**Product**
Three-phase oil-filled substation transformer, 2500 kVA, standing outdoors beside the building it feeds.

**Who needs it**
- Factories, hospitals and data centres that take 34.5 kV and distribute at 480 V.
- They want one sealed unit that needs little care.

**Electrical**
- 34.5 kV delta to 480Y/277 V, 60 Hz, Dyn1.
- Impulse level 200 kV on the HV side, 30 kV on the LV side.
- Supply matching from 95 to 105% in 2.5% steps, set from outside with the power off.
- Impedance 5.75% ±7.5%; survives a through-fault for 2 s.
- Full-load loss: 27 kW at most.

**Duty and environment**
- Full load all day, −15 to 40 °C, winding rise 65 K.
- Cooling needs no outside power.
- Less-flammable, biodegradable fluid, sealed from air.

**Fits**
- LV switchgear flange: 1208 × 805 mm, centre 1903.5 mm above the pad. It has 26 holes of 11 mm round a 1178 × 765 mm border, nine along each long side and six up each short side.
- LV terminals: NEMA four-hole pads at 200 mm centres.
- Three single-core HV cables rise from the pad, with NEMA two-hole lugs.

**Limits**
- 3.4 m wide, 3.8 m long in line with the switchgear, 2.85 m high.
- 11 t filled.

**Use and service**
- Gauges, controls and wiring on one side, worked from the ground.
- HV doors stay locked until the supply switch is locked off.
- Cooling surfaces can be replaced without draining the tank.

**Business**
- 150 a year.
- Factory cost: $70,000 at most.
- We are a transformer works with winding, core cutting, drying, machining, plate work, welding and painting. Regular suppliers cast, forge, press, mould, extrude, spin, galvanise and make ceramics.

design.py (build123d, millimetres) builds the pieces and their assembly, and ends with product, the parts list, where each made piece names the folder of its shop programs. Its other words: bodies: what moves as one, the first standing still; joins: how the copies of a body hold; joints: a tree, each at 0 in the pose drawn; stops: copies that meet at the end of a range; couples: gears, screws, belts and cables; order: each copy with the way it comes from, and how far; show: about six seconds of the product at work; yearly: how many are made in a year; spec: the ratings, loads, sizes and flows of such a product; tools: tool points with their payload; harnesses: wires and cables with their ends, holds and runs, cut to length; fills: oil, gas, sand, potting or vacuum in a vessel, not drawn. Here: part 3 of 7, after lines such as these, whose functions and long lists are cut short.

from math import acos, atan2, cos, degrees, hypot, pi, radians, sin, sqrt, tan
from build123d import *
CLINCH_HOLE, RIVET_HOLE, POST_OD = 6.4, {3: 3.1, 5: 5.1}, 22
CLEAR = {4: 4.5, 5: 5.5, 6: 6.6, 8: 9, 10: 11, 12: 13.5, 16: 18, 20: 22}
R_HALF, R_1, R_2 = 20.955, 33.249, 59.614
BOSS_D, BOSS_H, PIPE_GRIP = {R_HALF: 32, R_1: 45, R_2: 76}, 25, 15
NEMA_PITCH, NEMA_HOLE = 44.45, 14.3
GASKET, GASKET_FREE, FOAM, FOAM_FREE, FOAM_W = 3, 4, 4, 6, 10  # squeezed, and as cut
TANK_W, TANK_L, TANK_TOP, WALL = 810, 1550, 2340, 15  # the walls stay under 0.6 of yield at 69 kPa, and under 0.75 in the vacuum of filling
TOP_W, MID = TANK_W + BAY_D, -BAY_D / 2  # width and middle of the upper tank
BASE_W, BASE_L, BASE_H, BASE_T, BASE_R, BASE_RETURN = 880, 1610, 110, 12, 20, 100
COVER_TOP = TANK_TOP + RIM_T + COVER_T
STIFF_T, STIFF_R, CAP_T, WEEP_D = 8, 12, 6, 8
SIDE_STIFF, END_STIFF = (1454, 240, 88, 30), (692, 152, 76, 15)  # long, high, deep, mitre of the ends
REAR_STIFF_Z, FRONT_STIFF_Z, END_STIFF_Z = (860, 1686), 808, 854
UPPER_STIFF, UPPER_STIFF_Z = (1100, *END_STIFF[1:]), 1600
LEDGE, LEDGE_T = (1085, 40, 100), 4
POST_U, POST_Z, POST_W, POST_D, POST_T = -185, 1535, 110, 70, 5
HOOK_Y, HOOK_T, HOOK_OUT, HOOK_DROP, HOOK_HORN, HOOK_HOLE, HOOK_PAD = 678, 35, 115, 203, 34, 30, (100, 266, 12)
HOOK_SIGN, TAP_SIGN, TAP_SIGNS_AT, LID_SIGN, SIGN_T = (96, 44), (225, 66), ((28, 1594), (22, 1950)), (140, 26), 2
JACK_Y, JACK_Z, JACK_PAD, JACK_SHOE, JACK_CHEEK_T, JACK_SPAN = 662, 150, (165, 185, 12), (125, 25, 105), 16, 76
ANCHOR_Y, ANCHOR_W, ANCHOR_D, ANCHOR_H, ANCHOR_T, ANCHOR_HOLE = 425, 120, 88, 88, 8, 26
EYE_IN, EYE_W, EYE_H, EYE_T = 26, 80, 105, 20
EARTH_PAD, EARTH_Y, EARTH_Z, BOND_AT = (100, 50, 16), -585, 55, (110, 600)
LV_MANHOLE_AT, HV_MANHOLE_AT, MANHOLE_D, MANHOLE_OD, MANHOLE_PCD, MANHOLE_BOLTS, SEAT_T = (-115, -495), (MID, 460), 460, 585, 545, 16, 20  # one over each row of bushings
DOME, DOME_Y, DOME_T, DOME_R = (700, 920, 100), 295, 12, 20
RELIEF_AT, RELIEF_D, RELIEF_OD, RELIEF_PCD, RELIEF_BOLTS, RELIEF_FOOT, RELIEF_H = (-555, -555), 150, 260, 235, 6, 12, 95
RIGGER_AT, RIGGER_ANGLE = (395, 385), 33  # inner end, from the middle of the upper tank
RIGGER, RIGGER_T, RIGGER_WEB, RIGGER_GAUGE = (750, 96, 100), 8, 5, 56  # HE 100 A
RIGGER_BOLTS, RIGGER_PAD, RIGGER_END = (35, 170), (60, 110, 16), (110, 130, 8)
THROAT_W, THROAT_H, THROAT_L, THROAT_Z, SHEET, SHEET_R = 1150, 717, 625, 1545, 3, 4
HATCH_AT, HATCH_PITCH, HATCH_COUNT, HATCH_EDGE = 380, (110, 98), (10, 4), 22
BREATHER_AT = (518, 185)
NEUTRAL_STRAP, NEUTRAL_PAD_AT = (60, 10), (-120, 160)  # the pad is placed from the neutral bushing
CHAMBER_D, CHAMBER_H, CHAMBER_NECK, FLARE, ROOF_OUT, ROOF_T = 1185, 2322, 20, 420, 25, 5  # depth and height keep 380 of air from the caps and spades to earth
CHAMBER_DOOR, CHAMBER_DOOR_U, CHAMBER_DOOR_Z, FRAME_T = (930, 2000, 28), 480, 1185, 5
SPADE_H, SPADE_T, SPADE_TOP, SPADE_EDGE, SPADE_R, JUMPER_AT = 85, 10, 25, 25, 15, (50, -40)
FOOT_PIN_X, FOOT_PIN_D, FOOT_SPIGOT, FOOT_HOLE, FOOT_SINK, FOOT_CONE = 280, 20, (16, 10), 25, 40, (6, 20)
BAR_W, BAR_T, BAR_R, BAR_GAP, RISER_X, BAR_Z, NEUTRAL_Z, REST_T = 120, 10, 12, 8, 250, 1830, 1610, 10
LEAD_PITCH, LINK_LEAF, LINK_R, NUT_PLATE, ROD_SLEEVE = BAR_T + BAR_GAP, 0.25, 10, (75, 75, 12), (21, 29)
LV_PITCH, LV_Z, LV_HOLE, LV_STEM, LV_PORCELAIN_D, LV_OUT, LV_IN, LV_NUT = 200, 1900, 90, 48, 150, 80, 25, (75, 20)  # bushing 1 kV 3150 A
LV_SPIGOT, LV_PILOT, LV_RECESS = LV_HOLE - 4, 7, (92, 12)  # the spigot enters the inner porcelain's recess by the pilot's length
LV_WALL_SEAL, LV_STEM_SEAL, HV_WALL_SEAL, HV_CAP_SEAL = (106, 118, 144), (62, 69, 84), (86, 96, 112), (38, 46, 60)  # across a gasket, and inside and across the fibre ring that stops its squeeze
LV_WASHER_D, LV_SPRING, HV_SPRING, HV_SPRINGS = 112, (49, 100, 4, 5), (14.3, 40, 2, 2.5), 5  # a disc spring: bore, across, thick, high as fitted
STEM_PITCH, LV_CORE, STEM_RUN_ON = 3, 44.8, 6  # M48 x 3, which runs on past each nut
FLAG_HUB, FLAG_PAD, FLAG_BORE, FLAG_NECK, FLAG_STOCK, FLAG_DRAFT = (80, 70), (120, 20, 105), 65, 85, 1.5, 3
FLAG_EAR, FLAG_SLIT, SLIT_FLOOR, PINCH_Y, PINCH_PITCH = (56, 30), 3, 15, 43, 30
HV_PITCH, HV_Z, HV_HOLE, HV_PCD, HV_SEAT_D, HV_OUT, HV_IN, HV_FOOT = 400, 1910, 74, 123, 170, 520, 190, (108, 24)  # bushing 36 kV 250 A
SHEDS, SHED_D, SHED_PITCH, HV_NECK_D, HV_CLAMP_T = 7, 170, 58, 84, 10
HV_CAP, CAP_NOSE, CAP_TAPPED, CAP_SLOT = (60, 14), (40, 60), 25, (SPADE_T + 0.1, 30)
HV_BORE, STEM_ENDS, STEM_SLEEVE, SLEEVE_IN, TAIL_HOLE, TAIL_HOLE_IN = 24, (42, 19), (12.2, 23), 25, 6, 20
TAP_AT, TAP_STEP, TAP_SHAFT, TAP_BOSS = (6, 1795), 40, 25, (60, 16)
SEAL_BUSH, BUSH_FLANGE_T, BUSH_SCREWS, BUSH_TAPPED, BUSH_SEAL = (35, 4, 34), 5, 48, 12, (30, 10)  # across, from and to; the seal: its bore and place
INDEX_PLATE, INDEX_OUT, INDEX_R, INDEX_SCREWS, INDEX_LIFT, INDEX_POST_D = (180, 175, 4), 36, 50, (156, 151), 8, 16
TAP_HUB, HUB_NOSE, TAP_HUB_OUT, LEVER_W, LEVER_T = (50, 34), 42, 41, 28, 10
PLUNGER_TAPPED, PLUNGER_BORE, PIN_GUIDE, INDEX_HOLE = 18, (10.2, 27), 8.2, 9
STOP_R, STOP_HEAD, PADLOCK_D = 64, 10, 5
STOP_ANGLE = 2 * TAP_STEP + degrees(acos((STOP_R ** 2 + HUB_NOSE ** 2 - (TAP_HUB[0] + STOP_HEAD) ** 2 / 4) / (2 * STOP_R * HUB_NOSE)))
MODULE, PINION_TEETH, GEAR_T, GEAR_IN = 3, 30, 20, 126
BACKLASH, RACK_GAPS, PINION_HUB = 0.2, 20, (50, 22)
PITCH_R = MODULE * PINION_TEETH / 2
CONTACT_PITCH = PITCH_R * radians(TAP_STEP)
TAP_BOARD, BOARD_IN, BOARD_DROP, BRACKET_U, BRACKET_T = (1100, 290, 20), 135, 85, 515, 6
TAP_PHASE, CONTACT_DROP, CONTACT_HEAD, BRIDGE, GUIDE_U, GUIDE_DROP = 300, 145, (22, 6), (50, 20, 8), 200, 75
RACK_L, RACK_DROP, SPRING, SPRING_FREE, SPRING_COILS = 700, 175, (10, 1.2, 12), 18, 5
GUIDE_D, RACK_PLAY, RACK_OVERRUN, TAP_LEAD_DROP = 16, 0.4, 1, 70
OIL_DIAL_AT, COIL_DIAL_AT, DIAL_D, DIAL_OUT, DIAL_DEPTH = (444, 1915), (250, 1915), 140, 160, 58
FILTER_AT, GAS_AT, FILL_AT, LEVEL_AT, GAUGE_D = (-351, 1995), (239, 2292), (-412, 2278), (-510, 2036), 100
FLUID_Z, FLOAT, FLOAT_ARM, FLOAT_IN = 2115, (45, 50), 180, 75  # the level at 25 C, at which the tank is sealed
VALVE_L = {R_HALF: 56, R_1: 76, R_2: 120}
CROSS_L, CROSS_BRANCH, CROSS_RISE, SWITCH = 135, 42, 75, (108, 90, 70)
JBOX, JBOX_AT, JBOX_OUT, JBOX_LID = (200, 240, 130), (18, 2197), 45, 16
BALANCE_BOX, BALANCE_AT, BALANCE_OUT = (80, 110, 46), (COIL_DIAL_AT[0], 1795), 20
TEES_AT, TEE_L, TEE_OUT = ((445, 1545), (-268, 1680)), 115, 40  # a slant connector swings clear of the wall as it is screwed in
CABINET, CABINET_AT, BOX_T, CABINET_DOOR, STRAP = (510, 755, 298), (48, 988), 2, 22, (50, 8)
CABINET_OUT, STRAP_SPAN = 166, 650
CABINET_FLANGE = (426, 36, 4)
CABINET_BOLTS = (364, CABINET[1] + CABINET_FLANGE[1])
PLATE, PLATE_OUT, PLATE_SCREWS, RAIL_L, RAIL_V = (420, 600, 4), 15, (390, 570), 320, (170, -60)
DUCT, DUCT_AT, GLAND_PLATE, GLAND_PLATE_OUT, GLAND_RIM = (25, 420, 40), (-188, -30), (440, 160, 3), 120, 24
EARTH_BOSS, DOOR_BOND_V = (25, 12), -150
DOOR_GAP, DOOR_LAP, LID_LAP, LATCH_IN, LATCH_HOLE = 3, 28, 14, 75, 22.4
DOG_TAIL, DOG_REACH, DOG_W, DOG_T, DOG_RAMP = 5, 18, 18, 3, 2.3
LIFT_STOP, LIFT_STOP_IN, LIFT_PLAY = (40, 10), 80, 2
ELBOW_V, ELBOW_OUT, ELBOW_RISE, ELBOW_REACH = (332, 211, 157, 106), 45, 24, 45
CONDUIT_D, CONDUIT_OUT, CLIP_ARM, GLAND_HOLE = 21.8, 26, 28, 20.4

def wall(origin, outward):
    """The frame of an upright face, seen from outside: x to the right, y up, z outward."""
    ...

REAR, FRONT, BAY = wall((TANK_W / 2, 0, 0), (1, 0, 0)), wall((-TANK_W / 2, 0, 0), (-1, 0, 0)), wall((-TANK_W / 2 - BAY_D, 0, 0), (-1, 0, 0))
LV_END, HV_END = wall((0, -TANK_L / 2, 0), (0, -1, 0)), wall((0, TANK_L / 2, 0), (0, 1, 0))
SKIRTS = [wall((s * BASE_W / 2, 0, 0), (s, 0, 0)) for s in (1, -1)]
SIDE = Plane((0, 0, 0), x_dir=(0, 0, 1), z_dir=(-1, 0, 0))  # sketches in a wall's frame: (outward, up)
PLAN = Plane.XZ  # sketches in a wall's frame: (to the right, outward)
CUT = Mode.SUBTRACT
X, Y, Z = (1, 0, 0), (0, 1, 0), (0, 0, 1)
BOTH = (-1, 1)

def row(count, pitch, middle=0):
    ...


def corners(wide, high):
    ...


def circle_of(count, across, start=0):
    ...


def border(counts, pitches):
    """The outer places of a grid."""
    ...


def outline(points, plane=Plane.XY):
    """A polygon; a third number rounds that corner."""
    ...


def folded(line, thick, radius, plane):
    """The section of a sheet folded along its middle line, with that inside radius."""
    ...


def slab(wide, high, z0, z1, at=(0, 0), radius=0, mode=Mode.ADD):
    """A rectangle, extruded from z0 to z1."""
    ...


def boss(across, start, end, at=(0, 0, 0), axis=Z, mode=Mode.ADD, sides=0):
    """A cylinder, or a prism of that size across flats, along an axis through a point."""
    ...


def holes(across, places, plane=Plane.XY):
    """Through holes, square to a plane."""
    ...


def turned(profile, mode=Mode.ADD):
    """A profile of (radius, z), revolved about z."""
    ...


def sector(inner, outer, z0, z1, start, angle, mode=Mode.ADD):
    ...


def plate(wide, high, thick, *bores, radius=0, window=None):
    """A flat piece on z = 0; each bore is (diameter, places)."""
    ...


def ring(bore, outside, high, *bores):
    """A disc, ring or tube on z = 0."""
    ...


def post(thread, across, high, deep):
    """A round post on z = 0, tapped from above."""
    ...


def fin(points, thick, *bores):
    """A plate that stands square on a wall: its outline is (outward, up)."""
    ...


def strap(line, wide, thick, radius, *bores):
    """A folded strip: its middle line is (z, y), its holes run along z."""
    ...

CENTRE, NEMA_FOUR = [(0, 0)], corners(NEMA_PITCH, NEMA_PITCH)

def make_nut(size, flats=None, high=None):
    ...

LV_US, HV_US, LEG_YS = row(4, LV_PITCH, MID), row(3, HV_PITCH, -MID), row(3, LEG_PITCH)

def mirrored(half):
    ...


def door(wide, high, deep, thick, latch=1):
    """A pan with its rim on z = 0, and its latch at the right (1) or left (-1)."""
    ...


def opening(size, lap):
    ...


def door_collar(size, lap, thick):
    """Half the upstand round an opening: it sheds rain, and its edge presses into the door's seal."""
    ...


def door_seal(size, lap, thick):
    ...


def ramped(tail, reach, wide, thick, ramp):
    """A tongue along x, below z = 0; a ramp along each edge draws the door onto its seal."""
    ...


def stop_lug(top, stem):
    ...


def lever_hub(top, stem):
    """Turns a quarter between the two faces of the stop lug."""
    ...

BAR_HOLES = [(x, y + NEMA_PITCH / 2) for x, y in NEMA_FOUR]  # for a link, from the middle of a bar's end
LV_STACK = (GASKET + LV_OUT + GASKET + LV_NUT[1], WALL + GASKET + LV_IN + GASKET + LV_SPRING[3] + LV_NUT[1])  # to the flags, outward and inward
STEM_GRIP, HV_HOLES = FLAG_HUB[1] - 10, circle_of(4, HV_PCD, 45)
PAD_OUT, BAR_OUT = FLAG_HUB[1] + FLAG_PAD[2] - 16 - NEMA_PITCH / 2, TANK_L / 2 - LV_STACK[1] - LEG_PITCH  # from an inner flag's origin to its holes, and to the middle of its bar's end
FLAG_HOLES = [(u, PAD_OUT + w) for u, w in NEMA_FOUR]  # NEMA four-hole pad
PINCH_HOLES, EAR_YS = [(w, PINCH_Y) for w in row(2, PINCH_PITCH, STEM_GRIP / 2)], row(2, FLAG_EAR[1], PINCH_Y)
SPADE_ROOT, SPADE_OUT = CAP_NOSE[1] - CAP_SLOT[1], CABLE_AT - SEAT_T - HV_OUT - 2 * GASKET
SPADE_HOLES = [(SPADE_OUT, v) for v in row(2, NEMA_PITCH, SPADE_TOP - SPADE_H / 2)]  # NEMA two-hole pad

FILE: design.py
def make_lv_inner_porcelain():
    """The rim of the disc spring bears on the solid ring outside the recess."""
    r, bore, recess, deep = LV_PORCELAIN_D / 2, LV_STEM / 2 + 1, LV_RECESS[0] / 2, LV_RECESS[1]
    with BuildPart() as body:
        turned([(bore, deep), (recess, deep, 3), (recess, 0), (r, 0), (r, 14, 5), (LV_WASHER_D / 2 + 3, LV_IN, 5), (bore, LV_IN)])
    return body.part


def make_lv_wall_gasket():
    return ring(LV_SPIGOT - 2, LV_WALL_SEAL[0], GASKET_FREE)  # stretched onto the spigot


def make_lv_wall_stop():
    return ring(*LV_WALL_SEAL[1:], GASKET)


def make_lv_stem_gasket():
    return ring(LV_STEM, LV_STEM_SEAL[0], GASKET_FREE)


def make_lv_stem_stop():
    return ring(*LV_STEM_SEAL[1:], GASKET)


def make_lv_wall_washer():
    """Hangs on the spigot, and beds the inner porcelain on the wall."""
    return ring(LV_HOLE, LV_WALL_SEAL[2], GASKET)


def make_lv_washer():
    """Beds the disc spring on the inner porcelain."""
    return ring(LV_STEM + 1, LV_WASHER_D, GASKET)


def make_lv_stem():
    with BuildPart() as stem:
        boss(LV_STEM, -LV_STACK[1] - STEM_GRIP + 3, LV_STACK[0] + STEM_GRIP - 3)  # M48 x 3
        chamfer(stem.edges().filter_by(GeomType.CIRCLE), 2)
    return stem.part


def make_lv_stem_nut():
    return make_nut(LV_STEM, *LV_NUT)


def flag_forging():
    """Parted in the middle of the pad, with stock on its faces, on the hub's end and on the sides of the ear."""
    (across, long), (wide, thick, pad) = FLAG_HUB, FLAG_PAD
    ridge = -FLAG_STOCK - PINCH_Y * tan(radians(FLAG_DRAFT))
    with BuildPart() as forging:
        extrude(outline(mirrored([(across / 2 + 4, ridge - 1), (wide / 2, long, 30), (wide / 2, long + pad, 12)]), PLAN), thick / 2 + FLAG_STOCK, both=True, taper=FLAG_DRAFT)
        turned([(0, ridge), (across / 2, ridge), (across / 2, FLAG_NECK - 10, 18), (0, FLAG_NECK - 4)])
        split(bisect_by=Plane.XY.offset(ridge))
        fillet(forging.faces().filter_by(PLAN).edges().filter_by(lambda edge: edge.is_interior), 3)
        with BuildSketch(PLAN.offset(-EAR_YS[1])):
            RectangleRounded(FLAG_EAR[0] + 2 * FLAG_STOCK, 2 * STEM_GRIP, 3)
        extrude(amount=EAR_YS[1] - SLIT_FLOOR - 1, taper=-FLAG_DRAFT)
        for s in BOTH:
            split(bisect_by=Plane((0, 0, ridge), z_dir=(0, s * tan(radians(FLAG_DRAFT)), 1)))
    return forging.part


def make_lv_flag():
    """Screwed on until its pad lies level; two bolts then draw the slit hub shut on the thread."""
    with BuildPart() as flag:
        add(flag_forging())
        split(bisect_by=Plane.XY)
        for s in BOTH:
            slab(FLAG_PAD[0], FLAG_PAD[1], FLAG_NECK, FLAG_HUB[1] + FLAG_PAD[2], (0, s * FLAG_PAD[1]), mode=CUT)
            slab(*FLAG_EAR, 0, FLAG_NECK, (s * FLAG_EAR[0], PINCH_Y), mode=CUT)
        boss(LV_CORE, 0, FLAG_BORE, mode=CUT)
        boss(LV_STEM, 0, STEM_GRIP, mode=CUT)  # M48 x 3
        holes(NEMA_HOLE, FLAG_HOLES, PLAN)
        holes(12, PINCH_HOLES, SIDE)
        for w, v in PINCH_HOLES:
            boss(CLEAR[12], -FLAG_EAR[0], 0, (0, v, w), X, CUT)
        slab(FLAG_SLIT, FLAG_HUB[0], 0, FLAG_NECK, (0, SLIT_FLOOR + FLAG_HUB[0] / 2), mode=CUT)
        slab(FLAG_PAD[0], FLAG_HUB[0], STEM_GRIP, STEM_GRIP + FLAG_SLIT, (0, SLIT_FLOOR + FLAG_HUB[0] / 2), mode=CUT)
    return flag.part


def make_neutral_strap():
    """Earths the star point, and bears the whole 51 kA for 4 s. It lies under the pinch bolts of the neutral flag, whose origin it has, and leaves the pad free."""
    (wide, thick), (u, v), low = NEUTRAL_STRAP, NEUTRAL_PAD_AT, EAR_YS[0] + 0.5
    side, foot = -(FLAG_EAR[0] + thick) / 2, EARTH_PAD[2] + thick / 2 - LV_STACK[0]
    with BuildPart() as piece:
        extrude(folded([(side, wide), (side, foot), (u - EARTH_PAD[0] / 2, foot)], thick, BAR_R, PLAN.offset(-v)), wide / 2, both=True)
        slab(thick, v - low, 0, wide, (side, (v + low) / 2))
        holes(NEMA_HOLE, PINCH_HOLES, SIDE)
        holes(NEMA_HOLE, [(x, v) for x in row(2, NEMA_PITCH, u)])  # NEMA two-hole lug
    return piece.part


def link_pack():
    """Copper leaves, bolted from above to the inner flag and to the bar; they lie loose in the crank, which takes up misfit, growth and shaking. Its origin is the flag's."""
    high, low, start = (FLAG_PAD[1] + BAR_T) / 2, BAR_Z + BAR_T / 2 - LV_Z, FLAG_NECK + 11
    drop, end = FLAG_HUB[1] + FLAG_PAD[2] + LINK_R + BAR_T / 2, BAR_OUT + BAR_W / 2
    with BuildPart() as pack:
        extrude(folded([(start, high), (drop, high), (drop, low), (end, low)], BAR_T, LINK_R, SIDE), BAR_W / 2, both=True)
    return pack.part


def make_lv_link():
    with BuildPart() as link:
        add(link_pack())
        holes(NEMA_HOLE, FLAG_HOLES + [(u, BAR_OUT + w) for u, w in BAR_HOLES], PLAN)
    return link.part


def make_nut_plate():
    """Takes the four bolts at one end of a link, so that no spanner is needed underneath."""
    return plate(*NUT_PLATE, (12, NEMA_FOUR), radius=6)


def make_hv_seat():
    return ring(HV_HOLE, HV_SEAT_D, SEAT_T, (10, HV_HOLES))  # tank hole 36 kV 250 A


def make_hv_porcelain():
    neck, tail, rim = HV_NECK_D / 2, HV_HOLE / 2 - 2, SHED_D / 2
    sheds = [p for z in row(SHEDS, SHED_PITCH, HV_OUT / 2 + 25) for p in ((neck, z, 6), (rim, z - 8, 3), (rim, z + 1, 3), (neck, z + 24, 6))]
    with BuildPart() as body:
        turned([(HV_BORE / 2, -HV_IN), (tail - 8, -HV_IN, 4), (tail, -40), (tail, 0), (HV_FOOT[0] / 2, 0), (HV_FOOT[0] / 2, HV_FOOT[1], 2), (neck, HV_FOOT[1]), *sheds, (neck, HV_OUT, 8), (HV_BORE / 2, HV_OUT)])
        holes(TAIL_HOLE, [(0, TAIL_HOLE_IN - HV_IN)], PLAN)  # lets the fluid fill the bore
    return body.part


def make_hv_wall_gasket():
    return ring(HV_HOLE - 6, HV_WALL_SEAL[0], GASKET_FREE)  # stretched onto the tail


def make_hv_wall_stop():
    return ring(*HV_WALL_SEAL[1:], GASKET)


def make_hv_cushion():
    """Lies between half a clamping ring and the porcelain's foot."""
    with BuildPart() as cushion:
        sector(HV_NECK_D / 2 + 2, HV_FOOT[0] / 2 + 1, 0, GASKET, 1, 178)
    return cushion.part


def make_hv_clamp():
    """Half a clamping ring."""
    with BuildPart() as clamp:
        sector(HV_NECK_D / 2 + 2, HV_PCD / 2 + 17, 0, HV_CLAMP_T, 1, 178)
        holes(CLEAR[10], HV_HOLES[:2])
    return clamp.part


def make_hv_cap_gasket():
    return ring(12, HV_CAP_SEAL[0], GASKET_FREE)


def make_hv_cap_stop():
    return ring(*HV_CAP_SEAL[1:], GASKET)


def make_hv_washer():
    """Beds the disc springs, which keep the cap on its stop as the hot stem grows."""
    return ring(12.5, HV_SPRING[1] + 6, GASKET)


def hv_cap_blank():
    (across, high), (nose, long) = HV_CAP, CAP_NOSE
    with BuildPart() as cap:
        turned([(0, 0), (across / 2, 0), (across / 2, high, 5), (nose / 2, high, 2), (nose / 2, long, 5), (0, long)])
    return cap.part


def make_hv_cap():
    """Takes the stem and the spade, and leads the cable's pull into the porcelain."""
    with BuildPart() as cap:
        add(hv_cap_blank())
        boss(12, 0, CAP_TAPPED, mode=CUT)
        slab(CAP_SLOT[0], HV_CAP[0], SPADE_ROOT, CAP_NOSE[1], mode=CUT)
    return cap.part


def make_hv_stem():
    with BuildPart() as stem:
        boss(12, -HV_IN - STEM_ENDS[0], HV_OUT + STEM_ENDS[1])  # M12
        chamfer(stem.edges().filter_by(GeomType.CIRCLE), 1)
    return stem.part


def make_stem_sleeve():
    """Kraft paper, which centres the stem in its porcelain."""
    return ring(*STEM_SLEEVE, HV_IN + HV_OUT - 2 * SLEEVE_IN)


def make_hv_spade():
    """Stands in the cap's slot, and has the cap's origin. The arrester's lead takes the hole at its root, and the cable's lug the two at its tip, where the termination hangs clear of both."""
    tip, top, low = SPADE_OUT + SPADE_EDGE, SPADE_TOP, SPADE_TOP - SPADE_H
    return fin([(SPADE_ROOT, top, 5), (SPADE_ROOT, low, SPADE_R), (tip, low, SPADE_R), (tip, top, SPADE_R)], SPADE_T, (NEMA_HOLE, SPADE_HOLES), (CLEAR[12], [JUMPER_AT]))


# ---------------------------------------------------------------- Tap changer; z runs outward from the bay wall

TAP_PIN_OUT, GEAR_PIN_OUT, TAP_SEALS = TAP_HUB_OUT + TAP_HUB[1] / 2, GEAR_T / 2 - GEAR_IN, (22, 29)
TAP_COLLAR, SHAFT_GROOVE = (32, -26, -20.1), (20, 4)
BUSH_HOLES = circle_of(2, BUSH_SCREWS)
CONTACT_US = [u for phase in row(3, TAP_PHASE) for u in row(6, CONTACT_PITCH, phase)]
BOARD_BOLTS = [(u, v - BOARD_DROP) for u, v in corners(2 * BRACKET_U, 140)]
BRIDGE_OUT = CONTACT_HEAD[1] - BOARD_IN
BRIDGE_POCKET = BRIDGE_OUT + BRIDGE[2] + GEAR_IN
INDEX_HOLES, STOP_HOLES = [[(r * sin(radians(a)), r * cos(radians(a))) for a in angles] for r, angles in ((INDEX_R, row(5, TAP_STEP)), (STOP_R, row(2, 2 * STOP_ANGLE)))]


def make_tap_boss():
    (across, high), (seat, floor, _), bore = TAP_BOSS, SEAL_BUSH, TAP_SHAFT / 2
    with BuildPart() as body:
        turned([(bore + 1, -20), (20, -20), (20, 0), (across / 2, 0), (across / 2, high), (seat / 2 + 0.8, high), (seat / 2, high - 2), (seat / 2, floor - 1), (bore, floor - 1), (bore, -17)])
        for at in BUSH_HOLES:
            boss(5, high - BUSH_TAPPED, high, at, mode=CUT)
    return body.part


def seal_bush_blank():
    (across, start, end), (flange, face), bore = SEAL_BUSH, TAP_BOSS, TAP_SHAFT / 2
    spigot, top = (across - 0.08) / 2, face + BUSH_FLANGE_T
    with BuildPart() as bush:
        turned([(bore + 1, start), (spigot, start), (spigot, face), (flange / 2, face), (flange / 2, top), (across / 2, top), (across / 2, end), (bore, end), (bore, start + 3)])
    return bush.part


def make_seal_bush():
    """Draws off outward and bares both of the shaft's O-rings, so that they are renewed with the tank shut."""
    with BuildPart() as bush:
        add(seal_bush_blank())
        sector(BUSH_SEAL[0] / 2, TAP_SHAFT, *row(2, SHAFT_GROOVE[1], BUSH_SEAL[1]), 0, 360, CUT)  # for an O-ring 30 x 3
        holes(CLEAR[5], BUSH_HOLES)
    return bush.part


def tap_shaft_blank():
    with BuildPart() as shaft:
        boss(TAP_SHAFT - 0.08, -BOARD_IN - TAP_BOARD[2], TAP_HUB_OUT + TAP_HUB[1] - 1)
        chamfer(shaft.edges().filter_by(GeomType.CIRCLE), 1.5)
        boss(*TAP_COLLAR)
    return shaft.part


def make_tap_shaft():
    with BuildPart() as shaft:
        add(tap_shaft_blank())
        for w in TAP_SEALS:
            sector(SHAFT_GROOVE[0] / 2, TAP_SHAFT, *row(2, SHAFT_GROOVE[1], w), 0, 360, CUT)  # for an O-ring 20 x 3
        holes(8, [(TAP_PIN_OUT, 0), (GEAR_PIN_OUT + GEAR_T, 0)], SIDE)
    return shaft.part


def make_o_ring(bore, cord):
    with BuildPart() as seal:
        Torus((bore + cord) / 2, cord / 2)
    return seal.part


def make_cross_pin():
    """ISO 8752, as it sits in its holes."""
    with BuildPart() as pin:
        add(ring(5, 8, 50))
        slab(1, 4, 0, 50, (0, 3), mode=CUT)
    return pin.part


def make_index_post():
    return post(6, INDEX_POST_D, INDEX_OUT, 16)


def make_index_plate():
    return plate(*INDEX_PLATE, (TAP_SHAFT + 3, CENTRE), (INDEX_HOLE, INDEX_HOLES), (6, STOP_HOLES), (CLEAR[6], corners(*INDEX_SCREWS)), radius=4)


def make_tap_hub():
    """Its nose guides the index pin down to the plate, and meets a stop screw at taps 1 and 5."""
    wide, high = TAP_HUB
    with BuildPart() as hub:
        with BuildSketch(), Locations((0, HUB_NOSE / 2)):
            SlotCenterToCenter(HUB_NOSE, wide, rotation=90)
        extrude(amount=high)
        holes(TAP_SHAFT, CENTRE)
        holes(8, [(high / 2, 0)], SIDE)
        for across, deep in ((PIN_GUIDE, high), PLUNGER_BORE, (12, PLUNGER_TAPPED)):
            boss(across, high - deep, high, (0, INDEX_R), mode=CUT)
    return hub.part


def make_tap_lever():
    w = LEVER_T / 2
    return strap([(w, INDEX_R + 18), (w, -50), (w + 36, -150)], LEVER_W, LEVER_T, 20, (CLEAR[12], [(0, INDEX_R)]))


def make_plunger_body():
    """Its origin lies on the lever's face."""
    with BuildPart() as body:
        boss(12, -24, 0)
        boss(19, 0, 8, sides=6)
        holes(8.1, CENTRE)
        holes(PADLOCK_D, [(4, 0)], SIDE)
    return body.part

def make_plunger_pin():
    tip, collar = INDEX_OUT - 1 - TAP_HUB_OUT - TAP_HUB[1] - LEVER_T, -24 - INDEX_LIFT
    with BuildPart() as pin:
        turned([(0, tip), (3, tip), (4, tip + 1), (4, collar - 3), (5, collar - 3), (5, collar), (4, collar), (4, 8), (8, 8), (8, 14), (15, 17), (15, 26, 4), (0, 26)])
        holes(PADLOCK_D, [(4, 0)], SIDE)
    return pin.part


def make_tap_pinion():
    """Involute teeth, 20 degrees; a hub takes the cross pin."""
    base, root, tip = PITCH_R * cos(radians(20)), PITCH_R - 1.25 * MODULE, PITCH_R + MODULE
    involute = lambda r: sqrt((r / base) ** 2 - 1) - atan2(sqrt(r * r - base * base), base)
    half = lambda r: (pi * MODULE / 2 - BACKLASH) / (2 * PITCH_R) + involute(PITCH_R) - involute(max(r, base))
    at = lambda r, k, s: (r * cos(2 * pi * k / PINION_TEETH + s * half(r)), r * sin(2 * pi * k / PINION_TEETH + s * half(r)))
    with BuildPart() as pinion:
        with BuildSketch():
            with BuildLine():
                for k in range(PINION_TEETH):
                    for s in BOTH:
                        Line(at(root, k, s), at(base, k, s))
                        Spline(*[at(base + (tip - base) * f, k, s) for f in (0, 0.1, 0.3, 0.6, 1)])
                    RadiusArc(at(tip, k, -1), at(tip, k, 1), -tip)
                    RadiusArc(at(root, k, 1), at(root, k + 1, -1), -root)
            make_face()
        extrude(amount=GEAR_T)
        boss(PINION_HUB[0], GEAR_T, GEAR_T + PINION_HUB[1])
        holes(TAP_SHAFT, CENTRE)
        holes(8, [(1.5 * GEAR_T, 0)], SIDE)
    return pinion.part


def make_tap_rack():
    """Its origin lies on the pinion's axis. The slots are longer than its stroke, so the hand's force ends on the stop screws."""
    top, floor, slope = MODULE - PITCH_R, -1.25 * MODULE - PITCH_R, tan(radians(20))
    gap = mirrored([(pi * MODULE / 4 + (v + PITCH_R) * slope, v) for v in (floor, top)])
    with BuildPart() as rack:
        slab(RACK_L, RACK_DROP + top, 0, GEAR_T, (0, (top - RACK_DROP) / 2), radius=8)
        for u in row(RACK_GAPS, pi * MODULE):
            extrude(outline([(u + a, v) for a, v in gap]), GEAR_T, mode=CUT)
        with BuildSketch(), Locations(*[(s * GUIDE_U, -GUIDE_DROP) for s in BOTH]):
            SlotOverall(4 * CONTACT_PITCH + GUIDE_D + 2 * RACK_OVERRUN, GUIDE_D + RACK_PLAY)
        extrude(amount=GEAR_T, mode=CUT)
        for u in row(3, TAP_PHASE):
            slab(BRIDGE[0] + 0.4, BRIDGE[1] + 0.4, 0, BRIDGE_POCKET + 1, (u, -CONTACT_DROP), radius=4, mode=CUT)
            boss(SPRING[0] + 1, 0, BRIDGE_POCKET + SPRING[2], (u, -CONTACT_DROP), mode=CUT)
    return rack.part


def make_tap_bridge():
    with BuildPart() as bridge:
        slab(*BRIDGE[:2], 0, BRIDGE[2], radius=4)
        chamfer(bridge.faces().sort_by(Axis.Z)[0].edges(), 1.5)
    return bridge.part


def make_bridge_spring():
    return ring(SPRING[0] - 2 * SPRING[1], SPRING[0], SPRING[2])


def make_tap_contact():
    across, high = CONTACT_HEAD
    with BuildPart() as contact:
        turned([(0, -50), (4.8, -50), (6, -48.8), (6, 0), (across / 2, 0), (across / 2, high, 2), (0, high)])
    return contact.part


def make_guide_pin():
    shoulder = BOARD_IN - GEAR_IN + GEAR_T + RACK_PLAY / 2
    with BuildPart() as pin:
        turned([(0, -36), (4.8, -36), (6, -34.8), (6, 0), (GUIDE_D / 2, 0), (GUIDE_D / 2, shoulder), (15, shoulder), (15, shoulder + 8, 2), (0, shoulder + 8)])
    return pin.part


def make_guide_spacer():
    return ring(GUIDE_D + 0.2, 30, BOARD_IN - GEAR_IN - RACK_PLAY)


def make_tap_board():
    with BuildPart() as board:
        slab(*TAP_BOARD[:2], -TAP_BOARD[2], 0, (0, -BOARD_DROP), radius=10)
        holes(TAP_SHAFT + 0.2, CENTRE)
        holes(12.5, [(u, -CONTACT_DROP) for u in CONTACT_US] + [(s * GUIDE_U, -GUIDE_DROP) for s in BOTH])
        holes(CLEAR[12], BOARD_BOLTS)
    return board.part


def make_board_bracket():
    """Its origin lies on the board, between the two bolts."""
    with BuildPart() as bracket:
        extrude(folded([(-22, BRACKET_T / 2), (45, BRACKET_T / 2), (45, BOARD_IN - WALL)], BRACKET_T, 8, PLAN), 100, both=True)
        holes(CLEAR[12], [(0, v + BOARD_DROP) for _, v in BOARD_BOLTS[:2]])
    return bracket.part


# ---------------------------------------------------------------- Instruments and valves

DIAL_FACE, DIAL_HUB_OUT, DIAL_HUB_DROP = DIAL_OUT - BOSS_H, 105, 100
DIAL_FOOT, WELL_HEAD, WELL_HUB_DROP = (64, 40, 72), (36, 30), 38  # the flat foot of a dial: wide, deep, below the axis
LEVEL_FACE, LEVEL_HUB_OUT, LEVEL_HUB_DROP = 60, 27, 100
GAUGE_FACE, HUB_DEPTH = 72, 22
FLOAT_TURN = -round(degrees(acos((FLUID_Z - LEVEL_AT[1]) / FLOAT_ARM)))


def nipple(size, axis=Z):
    """A male pipe thread that ends on z = 0, with its hexagon."""
    boss(size, -PIPE_GRIP, 0, axis=axis)
    boss(size + 6, 0, 10, axis=axis, sides=6)


def dial_case(across, back, face):
    turned([(0, back), (across / 2 - 5, back, 8), (across / 2 - 5, face - 14), (across / 2, face - 14), (across / 2, face), (across / 2 - 8, face), (across / 2 - 8, face - 4), (0, face - 4)])
    slab(3, across * 0.45, face - 4, face - 2, (0, across * 0.15))
    boss(12, face - 4, face - 1)


def conduit_hub(out, drop):
    boss(28, -drop, 0, (0, 0, out), Y)
    boss(20, -drop, HUB_DEPTH - drop, (0, 0, out), Y, CUT)


def make_thermometer():
    with BuildPart() as gauge:
        nipple(R_HALF)
        boss(14, -150, 0)
        boss(24, 10, DIAL_FACE - DIAL_DEPTH)
        dial_case(DIAL_D, DIAL_FACE - DIAL_DEPTH, DIAL_FACE)
        wide, deep, drop = DIAL_FOOT
        slab(wide - 12, drop, DIAL_HUB_OUT + 14 - deep, DIAL_HUB_OUT + 14, (0, -drop / 2))
        slab(wide, 4, DIAL_HUB_OUT + 14 - deep, DIAL_HUB_OUT + 14, (0, -drop))
        conduit_hub(DIAL_HUB_OUT, DIAL_HUB_DROP)
    return gauge.part


def make_winding_thermometer():
    """A heater round its bulb carries part of a current transformer's current, and so adds the winding's rise to the top oil. The heater's terminals lie in the head of the well."""
    with BuildPart() as gauge:
        add(make_thermometer())
        boss(WELL_HEAD[0], 0, WELL_HEAD[1])
        conduit_hub(WELL_HEAD[1] / 2, WELL_HUB_DROP)
    return gauge.part


def make_pressure_gauge():
    with BuildPart() as gauge:
        nipple(R_HALF)
        boss(18, 10, 18)
        dial_case(GAUGE_D, 18, GAUGE_FACE)
    return gauge.part


def make_level_gauge():
    """The float's spindle turns the pointer and a low-level contact through a magnet."""
    with BuildPart() as gauge:
        nipple(R_2)
        dial_case(GAUGE_D, 10, LEVEL_FACE)
        conduit_hub(LEVEL_HUB_OUT, LEVEL_HUB_DROP)
        boss(16, -FLOAT_IN - 10, 0)
        holes(6, [(0, -FLOAT_IN)], Plane(Rot(0, 0, FLOAT_TURN) * PLAN.location))
    return gauge.part


def make_level_float():
    """Its arm runs along y, from the gauge's spindle to the surface of the fluid."""
    with BuildPart() as body:
        boss(FLOAT[0], -FLOAT[1] / 2, FLOAT[1] / 2, (0, FLOAT_ARM))
        fillet(body.edges().filter_by(GeomType.CIRCLE), 6)
        boss(6, -8, FLOAT_ARM, axis=Y)
    return body.part


def make_dial_guard(across, deep):
    """The green cap that is taped over a dial until it is in service."""
    with BuildPart() as guard:
        boss(across + 5, -deep, 2, sides=10)
        chamfer(guard.faces().sort_by(Axis.Z)[-1].edges(), 2)
        boss(across + 1, -deep, 0, mode=CUT)
    return guard.part


def valve_body(size, neck):
    """Male toward +y, female toward -y; the stem is upright in the middle, which is the origin of the moving part."""
    long = VALVE_L[size]
    boss(size, 0, long / 2 + PIPE_GRIP, axis=Y)
    boss(size + 6, -long / 2, long / 2, axis=Y, sides=6)
    boss(size * 1.25 + 8, -long / 4, long / 4, axis=Y)
    boss(22, 0, neck)
    boss(size * 0.6, -long, long, axis=Y, mode=CUT)
    boss(size, -long / 2, PIPE_GRIP - long / 2, axis=Y, mode=CUT)
    boss(10, 0, neck, mode=CUT)


def valve_neck(size):
    return round(size * 0.65 + 10)


def make_ball_valve(size):
    with BuildPart() as body:
        valve_body(size, valve_neck(size))
        Sphere(size / 2 + 0.1, mode=CUT)
        stop_lug(valve_neck(size), 10)
    return body.part


def make_valve_lever(size, long):
    """Ball, stem and lever, shut."""
    top = valve_neck(size)
    with BuildPart() as lever:
        Sphere(size / 2)
        lever_hub(top, 10)
        boss(size * 0.6, -size, size, axis=X, mode=CUT)
        slab(long + 9, 18, top + 4, top + 9, (4.5 - long / 2, 0), radius=6)
    return lever.part


GATE_NECK = 48


def make_gate_valve():
    with BuildPart() as body:
        valve_body(R_1, GATE_NECK)
        boss(28, 26, 38, sides=6)
        boss(10, 0, GATE_NECK, mode=CUT)
    return body.part


def make_gate_wheel():
    with BuildPart() as wheel:
        boss(9.9, 11, GATE_NECK)
        boss(16, GATE_NECK, GATE_NECK + 20)
        with Locations((0, 0, GATE_NECK + 14)):
            Torus(28, 4.5)
            with PolarLocations(16, 5):
                Box(24, 6, 4)
    return wheel.part


def make_gas_manifold():
    """Nipples and a tee, with a branch up to the switch and a bleeder."""
    with BuildPart() as pipe:
        nipple(R_HALF)
        boss(R_HALF, 10, CROSS_L)
        for w in (CROSS_BRANCH + 4, CROSS_L - 22):
            boss(30, w - 22, w + 22)
        boss(16, 0, CROSS_RISE, (0, 0, CROSS_BRANCH), Y)
        boss(27, CROSS_RISE - 24, CROSS_RISE, (0, 0, CROSS_BRANCH), Y, sides=6)
        boss(16, -42, 0, (0, 0, CROSS_L - 30), X, sides=6)
        boss(9, -PIPE_GRIP, CROSS_L, mode=CUT)
        boss(8, 0, CROSS_RISE, (0, 0, CROSS_BRANCH), Y, CUT)
        boss(R_HALF, CROSS_L - PIPE_GRIP, CROSS_L, mode=CUT)
        boss(R_HALF, CROSS_RISE - PIPE_GRIP, CROSS_RISE, (0, 0, CROSS_BRANCH), Y, CUT)
    return pipe.part


SWITCH_HUB, BALANCE_HUB = (SWITCH[0] / 2 + 15, SWITCH[1] - 18, 6), (0, -BALANCE_BOX[1] / 2, BOSS_H + WELL_HEAD[1] / 2 - BALANCE_OUT)
BALANCE_NIPPLE = (0, COIL_DIAL_AT[1] - BALANCE_AT[1] - WELL_HUB_DROP, BALANCE_HUB[2])


def make_pressure_switch():
    wide, high, deep = SWITCH
    with BuildPart() as switch:
        slab(wide, high, 6 - deep / 2, 6 + deep / 2, (15, high / 2), radius=4)
        slab(wide + 2, high + 2, deep / 2 - 2, 6 + deep / 2, (15, high / 2), radius=5)
        boss(8, -wide / 2 - 2.5, wide / 2 + 2.5, (15, 12, 6), X)
        boss(R_HALF, -PIPE_GRIP, 0, axis=Y)
        boss(20, -HUB_DEPTH, 0, SWITCH_HUB, X, CUT)
    return switch.part


def make_balance_box():
    """Holds the resistor that lies across the heater in the winding thermometer's well. It hangs from the well by a union, through which the heater's wires pass."""
    wide, high, deep = BALANCE_BOX
    neck = BALANCE_NIPPLE[1] - high / 2
    with BuildPart() as box:
        slab(wide, high, 0, deep - 3, radius=6)
        slab(wide + 4, high + 4, deep - 3, deep, radius=6)
        for v in row(2, high - 24):
            boss(7, deep, deep + 2.5, (0, v))
        boss(24, -neck, 0, BALANCE_NIPPLE, Y)
        boss(29, -14, 0, BALANCE_NIPPLE, Y, sides=6)
        boss(20, 0, 12, BALANCE_NIPPLE, Y)
        boss(15, -neck - HUB_DEPTH, 12, BALANCE_NIPPLE, Y, CUT)
        boss(20, 0, HUB_DEPTH, BALANCE_HUB, Y, CUT)
    return box.part


# ---------------------------------------------------------------- Conduit fittings

CONNECTOR_L, KNEE_OUT, KNEE_REACH, TEE_END, TEE_BRANCH = 32, 22, 36, TEE_L / 2 + 12, 28
SLANT = Vector(1, 0, 1).normalized()


def make_connector():
    """M20 x 1.5, for liquid-tight conduit."""
    with BuildPart() as fitting:
        boss(20, -12, 0)
        boss(27, 0, 7, sides=6)
        boss(26, 7, 16)
        boss(29, 16, CONNECTOR_L, sides=6)
        holes(15, CENTRE)
        boss(CONDUIT_D, 10, CONNECTOR_L, mode=CUT)
    return fitting.part


def make_slant_connector():
    """M20 x 1.5; the conduit leaves at 45 degrees, toward x."""
    knee = (0, 0, KNEE_OUT)
    with BuildPart() as fitting:
        boss(20, -12, 0)
        boss(27, 0, 7, sides=6)
        boss(24, 7, KNEE_OUT + 5)
        boss(26, -5, KNEE_REACH - 16, knee, SLANT)
        boss(29, KNEE_REACH - 16, KNEE_REACH, knee, SLANT, sides=6)
        boss(15, -12, KNEE_OUT + 3, mode=CUT)
        boss(16, -3, KNEE_REACH, knee, SLANT, CUT)
        boss(CONDUIT_D, KNEE_REACH - 22, KNEE_REACH, knee, SLANT, CUT)
    return fitting.part


def make_elbow():
    """M20 x 1.5; the conduit leaves along x."""
    knee = (0, 0, ELBOW_RISE)
    with BuildPart() as fitting:
        boss(20, -12, 0)
        boss(27, 0, 6, sides=6)
        turned([(0, 6), (13, 6), (13, ELBOW_RISE + 14, 7), (0, ELBOW_RISE + 14)])
        boss(25, 0, ELBOW_REACH - 16, knee, X)
        boss(29, ELBOW_REACH - 16, ELBOW_REACH, knee, X, sides=6)
        boss(16, -12, ELBOW_RISE + 9, mode=CUT)
        boss(15, 0, ELBOW_REACH, knee, X, CUT)
        boss(CONDUIT_D, ELBOW_REACH - 22, ELBOW_REACH, knee, X, CUT)
    return fitting.part


def make_conduit_tee():
    """Its run is y, its branch -x, each hub M20 x 1.5; a weld foot stands it off the wall."""
    with BuildPart() as tee:
        slab(38, TEE_L, -18, 17, radius=14)
        slab(40, TEE_L + 2, 17, 20, radius=15)
        for v in row(2, TEE_L - 16):
            boss(7, 20, 22.5, (0, v))
        boss(29, -TEE_END, TEE_END, axis=Y)
        boss(29, -TEE_BRANCH, 0, axis=X)
        slab(30, 40, -TEE_OUT, -18)
        slab(30, TEE_L - 28, -14, 16, radius=10, mode=CUT)
        boss(20, -TEE_END, TEE_END, axis=Y, mode=CUT)
        boss(20, -TEE_BRANCH, 0, axis=X, mode=CUT)
    return tee.part


def make_conduit_clip(*sides):
    """A stud on a weld plate, with a loop on one or both sides round a conduit that runs along y."""
    with BuildPart() as clip:
        boss(8, -CONDUIT_OUT, 8)
        boss(28, -CONDUIT_OUT, 3 - CONDUIT_OUT)
        boss(13, 0, 6, sides=6)
        for s in sides:
            boss(CONDUIT_D + 4, -9, 9, (s * CLIP_ARM, 0, 0), Y)
            slab(CLIP_ARM + 2, 18, -3, 0, (s * 5, 0))
            boss(CONDUIT_D, -9, 9, (s * CLIP_ARM, 0, 0), Y, CUT)
    return clip.part


# ---------------------------------------------------------------- Control cabinet and junction box

CABINET_DOOR_SIZE = (CABINET[0] - 22, CABINET[1] - 6, CABINET_DOOR)
JBOX_LID_SIZE, JBOX_HUBS = (JBOX[0] - 22, JBOX[1], JBOX_LID), ((-32, 72), (85, 60))
LEFT_V, CABINET_EARTH, DOG_V, FEED_D, FEED_WALL = 270, (105, 30 - CABINET[1] / 2), 75, 70, 5
JBOX_SEAT, JBOX_SEAT_T, FEED_THREAD, FEED_OUT, FEED_STUDS = (120, 180), 10, 50, 26, corners(24, 24)
RAIL_SCREWS, WAYS, WAY_PITCH, TERMINAL = row(2, RAIL_L - 20), 30, 8.2, (56, 34, 8)
CT_WAYS, SHORTING_SLIDE, SLIDE_THROW = {8: True, 25: False}, (15, 8, 5), 10  # the first way of each current transformer, and whether it is shorted
BREAKER, THERMOSTAT, HEATER = (36, 88, 44, 24), (33, 60, 36, 7), (70, 140, 50, 10)  # wide, high, deep, nose
NAMEPLATE, NAMEPLATE_AT, TAG, TAG_AT, LABEL_T = (185, 265), (0, 170), (160, 50), (0, -10), 1
NAMEPLATE_RIVETS, DUCT_SCREWS = corners(*[s - 14 for s in NAMEPLATE]), [(0, v) for v in row(2, DUCT[1] - 60)]
GLAND_SCREWS, GLAND_WINDOW = border((4, 2), ((GLAND_PLATE[0] - GLAND_RIM) / 3, GLAND_PLATE[1] - GLAND_RIM)), [s - 2 * GLAND_RIM for s in GLAND_PLATE[:2]]
SUPPLY_AT, SUPPLY_D, GLAND_L = (-170, 30), 8.5, 26


def box_shell(wide, high, deep, right, left, *bores):
    """Back and both sides in one sheet; conduit holes in the sides are (up, outward)."""
    half = (wide - BOX_T) / 2
    with BuildPart() as shell:
        extrude(folded([(-half, deep), (-half, BOX_T / 2), (half, BOX_T / 2), (half, deep)], BOX_T, BOX_T, PLAN), high / 2 - BOX_T, both=True)
        for s, places in ((1, right), (-1, left)):
            for v, w in places:
                boss(GLAND_HOLE, 0, wide, (0, v, w), (s, 0, 0), CUT)
        for across, places in bores:
            holes(across, places)
    return shell.part


def make_cabinet_shell():
    return box_shell(*CABINET, [(v, ELBOW_OUT) for v in ELBOW_V], [(LEFT_V, ELBOW_OUT)])


def make_cabinet_end():
    return plate(CABINET[0], CABINET[2], BOX_T)


def make_cabinet_flange():
    return plate(*CABINET_FLANGE, (CLEAR[8], [(u, 0) for u in row(2, CABINET_BOLTS[0])]))


def make_cabinet_floor():
    """Its origin is the middle of the gland plate."""
    with BuildPart() as floor:
        slab(CABINET[0], CABINET[2], 0, BOX_T, (0, GLAND_PLATE_OUT - CABINET[2] / 2))
        slab(*GLAND_WINDOW, 0, BOX_T, radius=4, mode=CUT)
        holes(CLINCH_HOLE, GLAND_SCREWS)
    return floor.part


def make_gland_gasket():
    return plate(*GLAND_PLATE[:2], FOAM_FREE, (CLEAR[5], GLAND_SCREWS), radius=6, window=GLAND_WINDOW)


def make_gland_plate():
    """Drilled on site for the alarm and metering cables."""
    return plate(*GLAND_PLATE, (CLEAR[5], GLAND_SCREWS), (GLAND_HOLE, [SUPPLY_AT]), radius=6)


def make_supply_gland():
    """M20 x 1.5."""
    with BuildPart() as gland:
        turned([(0, -15), (10, -15), (10, 0), (11, 0), (11, GLAND_L, 5), (0, GLAND_L)])
        boss(24, 0, 5, sides=6)
        boss(24, 9, 19, sides=6)
        holes(SUPPLY_D, CENTRE)
        boss(14, -15, 5, mode=CUT)
    return gland.part


def make_wire_duct():
    wide, long, deep = DUCT
    with BuildPart() as duct:
        slab(wide, long, 0, deep)
        slab(wide - 3, long, 1.5, deep - 1.5, mode=CUT)
        with Locations(*[(0, v, deep / 2 + 2) for v in row(20, 20)]):
            Box(wide, 6, deep - 14, mode=CUT)
        holes(CLEAR[4], DUCT_SCREWS)
        for at in DUCT_SCREWS:
            boss(10, 1.5, deep, at, mode=CUT)
    return duct.part


def make_earth_boss():
    return ring(6, *EARTH_BOSS)


def make_cabinet_front():
    return plate(*CABINET[:2], BOX_T, window=opening(CABINET_DOOR_SIZE, DOOR_LAP))


def make_drip_shield():
    """Its origin lies on the cabinet's upper front edge."""
    return strap([(-45, BOX_T / 2), (-20, BOX_T / 2), (-20, 24), (32, 24), (32, 8)], CABINET[0], BOX_T, BOX_T)


def make_cabinet_door():
    with BuildPart() as pan:
        add(door(*CABINET_DOOR_SIZE, BOX_T))
        holes(RIVET_HOLE[3], [Vector(at) + NAMEPLATE_AT for at in NAMEPLATE_RIVETS])
    return pan.part


def make_lift_stop():
    """Stands in the foot of the cabinet door and swings in under the collar, so that the door lifts off its pins only when it is open."""
    return plate(*LIFT_STOP, DOOR_LAP - 2 * BOX_T - LIFT_PLAY)


def make_cabinet_collar():
    return door_collar(CABINET_DOOR_SIZE, DOOR_LAP, BOX_T)


def make_cabinet_seal():
    return door_seal(CABINET_DOOR_SIZE, DOOR_LAP, BOX_T)


def make_nameplate():
    return plate(*NAMEPLATE, LABEL_T, (RIVET_HOLE[3], NAMEPLATE_RIVETS), radius=3)


def make_tag_plate():
    return plate(*TAG, LABEL_T, radius=2)


def make_cabinet_strap():
    """Bridges the front stiffener on two feet."""
    return plate(STRAP[0], CABINET_BOLTS[1] + CABINET_FLANGE[1], STRAP[1], (8, [(0, v) for v in row(2, CABINET_BOLTS[1])]))


def make_strap_foot():
    return plate(*STRAP, CABINET_OUT - STRAP[1])


def make_plate_post():
    return ring(6, POST_OD, PLATE_OUT - BOX_T)


def make_mounting_plate():
    return plate(*PLATE, (CLEAR[6], corners(*PLATE_SCREWS)), (4, [(u, v) for u in RAIL_SCREWS for v in RAIL_V] + [Vector(at) + DUCT_AT for at in DUCT_SCREWS]), radius=4)


def make_din_rail():
    """Hat rail 35 x 7.5."""
    half = [(0, 13.5), (6.5, 13.5), (6.5, 17.5), (7.5, 17.5), (7.5, 12.5), (1, 12.5)]
    with BuildPart() as rail:
        extrude(outline(half + [(w, -v) for w, v in half[::-1]], SIDE), RAIL_L / 2, both=True)
        holes(5.3, [(u, 0) for u in RAIL_SCREWS])
    return rail.part


def make_rail_device(wide, high, deep, nose):
    """A unit with a DIN foot; z = 0 is the front of the rail's lips."""
    half = [(0, 17.7), (-1.1, 17.7), (-1.1, 16), (-4, 16), (-4, high / 2), (deep, high / 2), (deep, high / 4), (deep + nose, high / 4)]
    return fin(half + [(w, -v) for w, v in half[::-1]], wide)


def way_u(first, count):
    """The middle of some ways of the terminal strip, counted from the left."""
    return (first + (count - 1) / 2 - (WAYS + 1) / 2) * WAY_PITCH


def make_terminal_strip():
    """Each current transformer lands on two test terminals, whose slide shorts it before anything behind them is undone."""
    front = TERMINAL[1] + TERMINAL[2]
    with BuildPart() as strip:
        add(make_rail_device(WAYS * WAY_PITCH, *TERMINAL))
        for first, shorted in CT_WAYS.items():
            slab(*SHORTING_SLIDE[:2], front, front + SHORTING_SLIDE[2], (way_u(first, 2), 0 if shorted else SLIDE_THROW), radius=1)
    return strip.part


def make_junction_neck():
    """Carries the junction box, and the sealed leads of the current transformers."""
    return ring(FEED_D - 2 * FEED_WALL, FEED_D, JBOX_OUT - JBOX_SEAT_T)


def make_junction_seat():
    return plate(*JBOX_SEAT, JBOX_SEAT_T, (FEED_THREAD, CENTRE), radius=8)


def make_feed_through():
    """A cast resin plug with four studs, M50 x 1.5."""
    with BuildPart() as plug:
        boss(FEED_THREAD, -JBOX_SEAT_T, 0)
        boss(60, 0, 14, sides=6)
        for at in FEED_STUDS:
            boss(8, -JBOX_SEAT_T - 12, FEED_OUT, at)
    return plug.part


def make_junction_shell():
    """Seal-welded to its seat round the hole in its back."""
    return box_shell(*JBOX, JBOX_HUBS[:1], JBOX_HUBS[1:], (FEED_D + 10, CENTRE))


def make_junction_end():
    return plate(JBOX[0], JBOX[2], BOX_T)


def make_junction_front():
    return plate(*JBOX[:2], BOX_T, window=opening(JBOX_LID_SIZE, LID_LAP))


def make_junction_lid():
    return door(*JBOX_LID_SIZE, BOX_T, latch=0)


def make_lid_sign():
    return plate(*LID_SIGN, SIGN_T, radius=3)


def make_junction_collar():
    return door_collar(JBOX_LID_SIZE, LID_LAP, BOX_T)


def make_junction_seal():
    return door_seal(JBOX_LID_SIZE, LID_LAP, BOX_T)


DOG_TOP = DOOR_GAP + JBOX_LID


def make_dog_post():
    return post(4, 10, DOG_TOP, 13)


def make_dog():
    with BuildPart() as dog:
        ramped(DOG_TAIL, DOG_REACH, DOG_W, DOG_T, DOG_RAMP)
        holes(4.2, CENTRE)
    return dog.part


# ---------------------------------------------------------------- Places

FLIP, HALF_TURN, UPRIGHT = Rot(0, 180, 0), Rot(0, 0, 180), Rot(-90, 0, 0)  # UPRIGHT: z up and -y outward, in a wall's frame


def out(distance):
    return Pos(0, 0, distance)


def each(frames, places, distance=0):
    """The same places in every frame."""
    return [frame * Pos(*place) * out(distance) for frame in frames for place in places]


def both_ways(frames):
    return [frame * turn for frame in frames for turn in (Location(), HALF_TURN)]


def put(piece, frames, shift=Location()):
    return [frame * shift * piece for frame in frames]


def point(frame, *place):
    return [round(v, 3) for v in (frame * Pos(*(place or (0, 0, 0)))).position]


def way(frame, axis=Z):
    return [round(v, 5) for v in (frame * Pos(*axis)).position - frame.position]


def capped(stiffeners, size):
    """The places of the caps on both mitred ends."""
    return [end * Pos(size[0] / 2, 0) * Rot(0, -size[3], 0) * Pos(CAP_T / 2, 0) for end in both_ways(stiffeners)]


LONG_WALLS, END_WALLS = [REAR, FRONT], [LV_END, HV_END]
SIDE_STIFFS = [*each([REAR], [(0, z) for z in REAR_STIFF_Z]), FRONT * Pos(0, FRONT_STIFF_Z)]
END_STIFFS, UPPER_STIFF_AT = each(END_WALLS, [(0, END_STIFF_Z)]), HV_END * Pos(-MID, UPPER_STIFF_Z)
SIDE_CAPS, END_CAPS = capped(SIDE_STIFFS, SIDE_STIFF), capped(END_STIFFS, END_STIFF) + capped([UPPER_STIFF_AT], UPPER_STIFF)
HOOKS = each([REAR, BAY], [(s * HOOK_Y, TANK_TOP) for s in BOTH])
LEDGE_AT, POST_AT = LV_END * Pos(MID, THROAT_Z - LEDGE[1] / 2), BAY * Pos(POST_U, POST_Z)
JACKS, ANCHORS = each(LONG_WALLS, [(s * JACK_Y, 0) for s in BOTH]), each(SKIRTS, [(s * ANCHOR_Y, 0) for s in BOTH])
FOOT_PINS = [Pos(s * FOOT_PIN_X, y, BASE_H) for s in BOTH for y in LEG_YS[::2]]
DOME_AT, MANHOLES, RELIEF = Pos(HV_MANHOLE_AT[0], DOME_Y, COVER_TOP), [Pos(*HV_MANHOLE_AT, COVER_TOP + DOME[2]), Pos(*LV_MANHOLE_AT, COVER_TOP)], Pos(*RELIEF_AT, COVER_TOP)
EYES = [Pos(MID + x, y, COVER_TOP) * Rot(0, 0, 45 if x * y > 0 else -45) for x, y in corners(TOP_W - 2 * EYE_IN, TANK_L - 2 * EYE_IN)]
RIGGER_Z = COVER_TOP + RIGGER_PAD[2] + RIGGER[1] / 2
RIGGERS = [Pos(MID + s * RIGGER_AT[0], RIGGER_AT[1], RIGGER_Z) * Rot(0, 0, turn) for s, turn in ((1, RIGGER_ANGLE), (-1, 180 - RIGGER_ANGLE))]
RIGGER_PADS = each(RIGGERS, [(x, 0) for x in RIGGER_BOLTS], COVER_TOP - RIGGER_Z)
RIGGER_ENDS = [wall(point(beam, RIGGER[0], 0, 0), way(beam, X)) for beam in RIGGERS]
RIGGER_STOPS = each(RIGGER_ENDS, [(-RIGGER_GAUGE / 2, 0)])

THROAT, HATCH_PLACE = LV_END * Pos(MID, THROAT_Z + SHEET), Pos(MID, -TANK_L / 2 - HATCH_AT, THROAT_Z)
MOUTH = LV_END * Pos(MID, THROAT_Z + THROAT_H / 2, THROAT_L)
BREATHER = Pos(MID + BREATHER_AT[0], -TANK_L / 2 - BREATHER_AT[1], THROAT_Z) * FLIP
CHAMBER, CHAMBER_FACE = Pos(MID, TANK_L / 2), HV_END * Pos(-MID, 0, CHAMBER_D + FRAME_T)
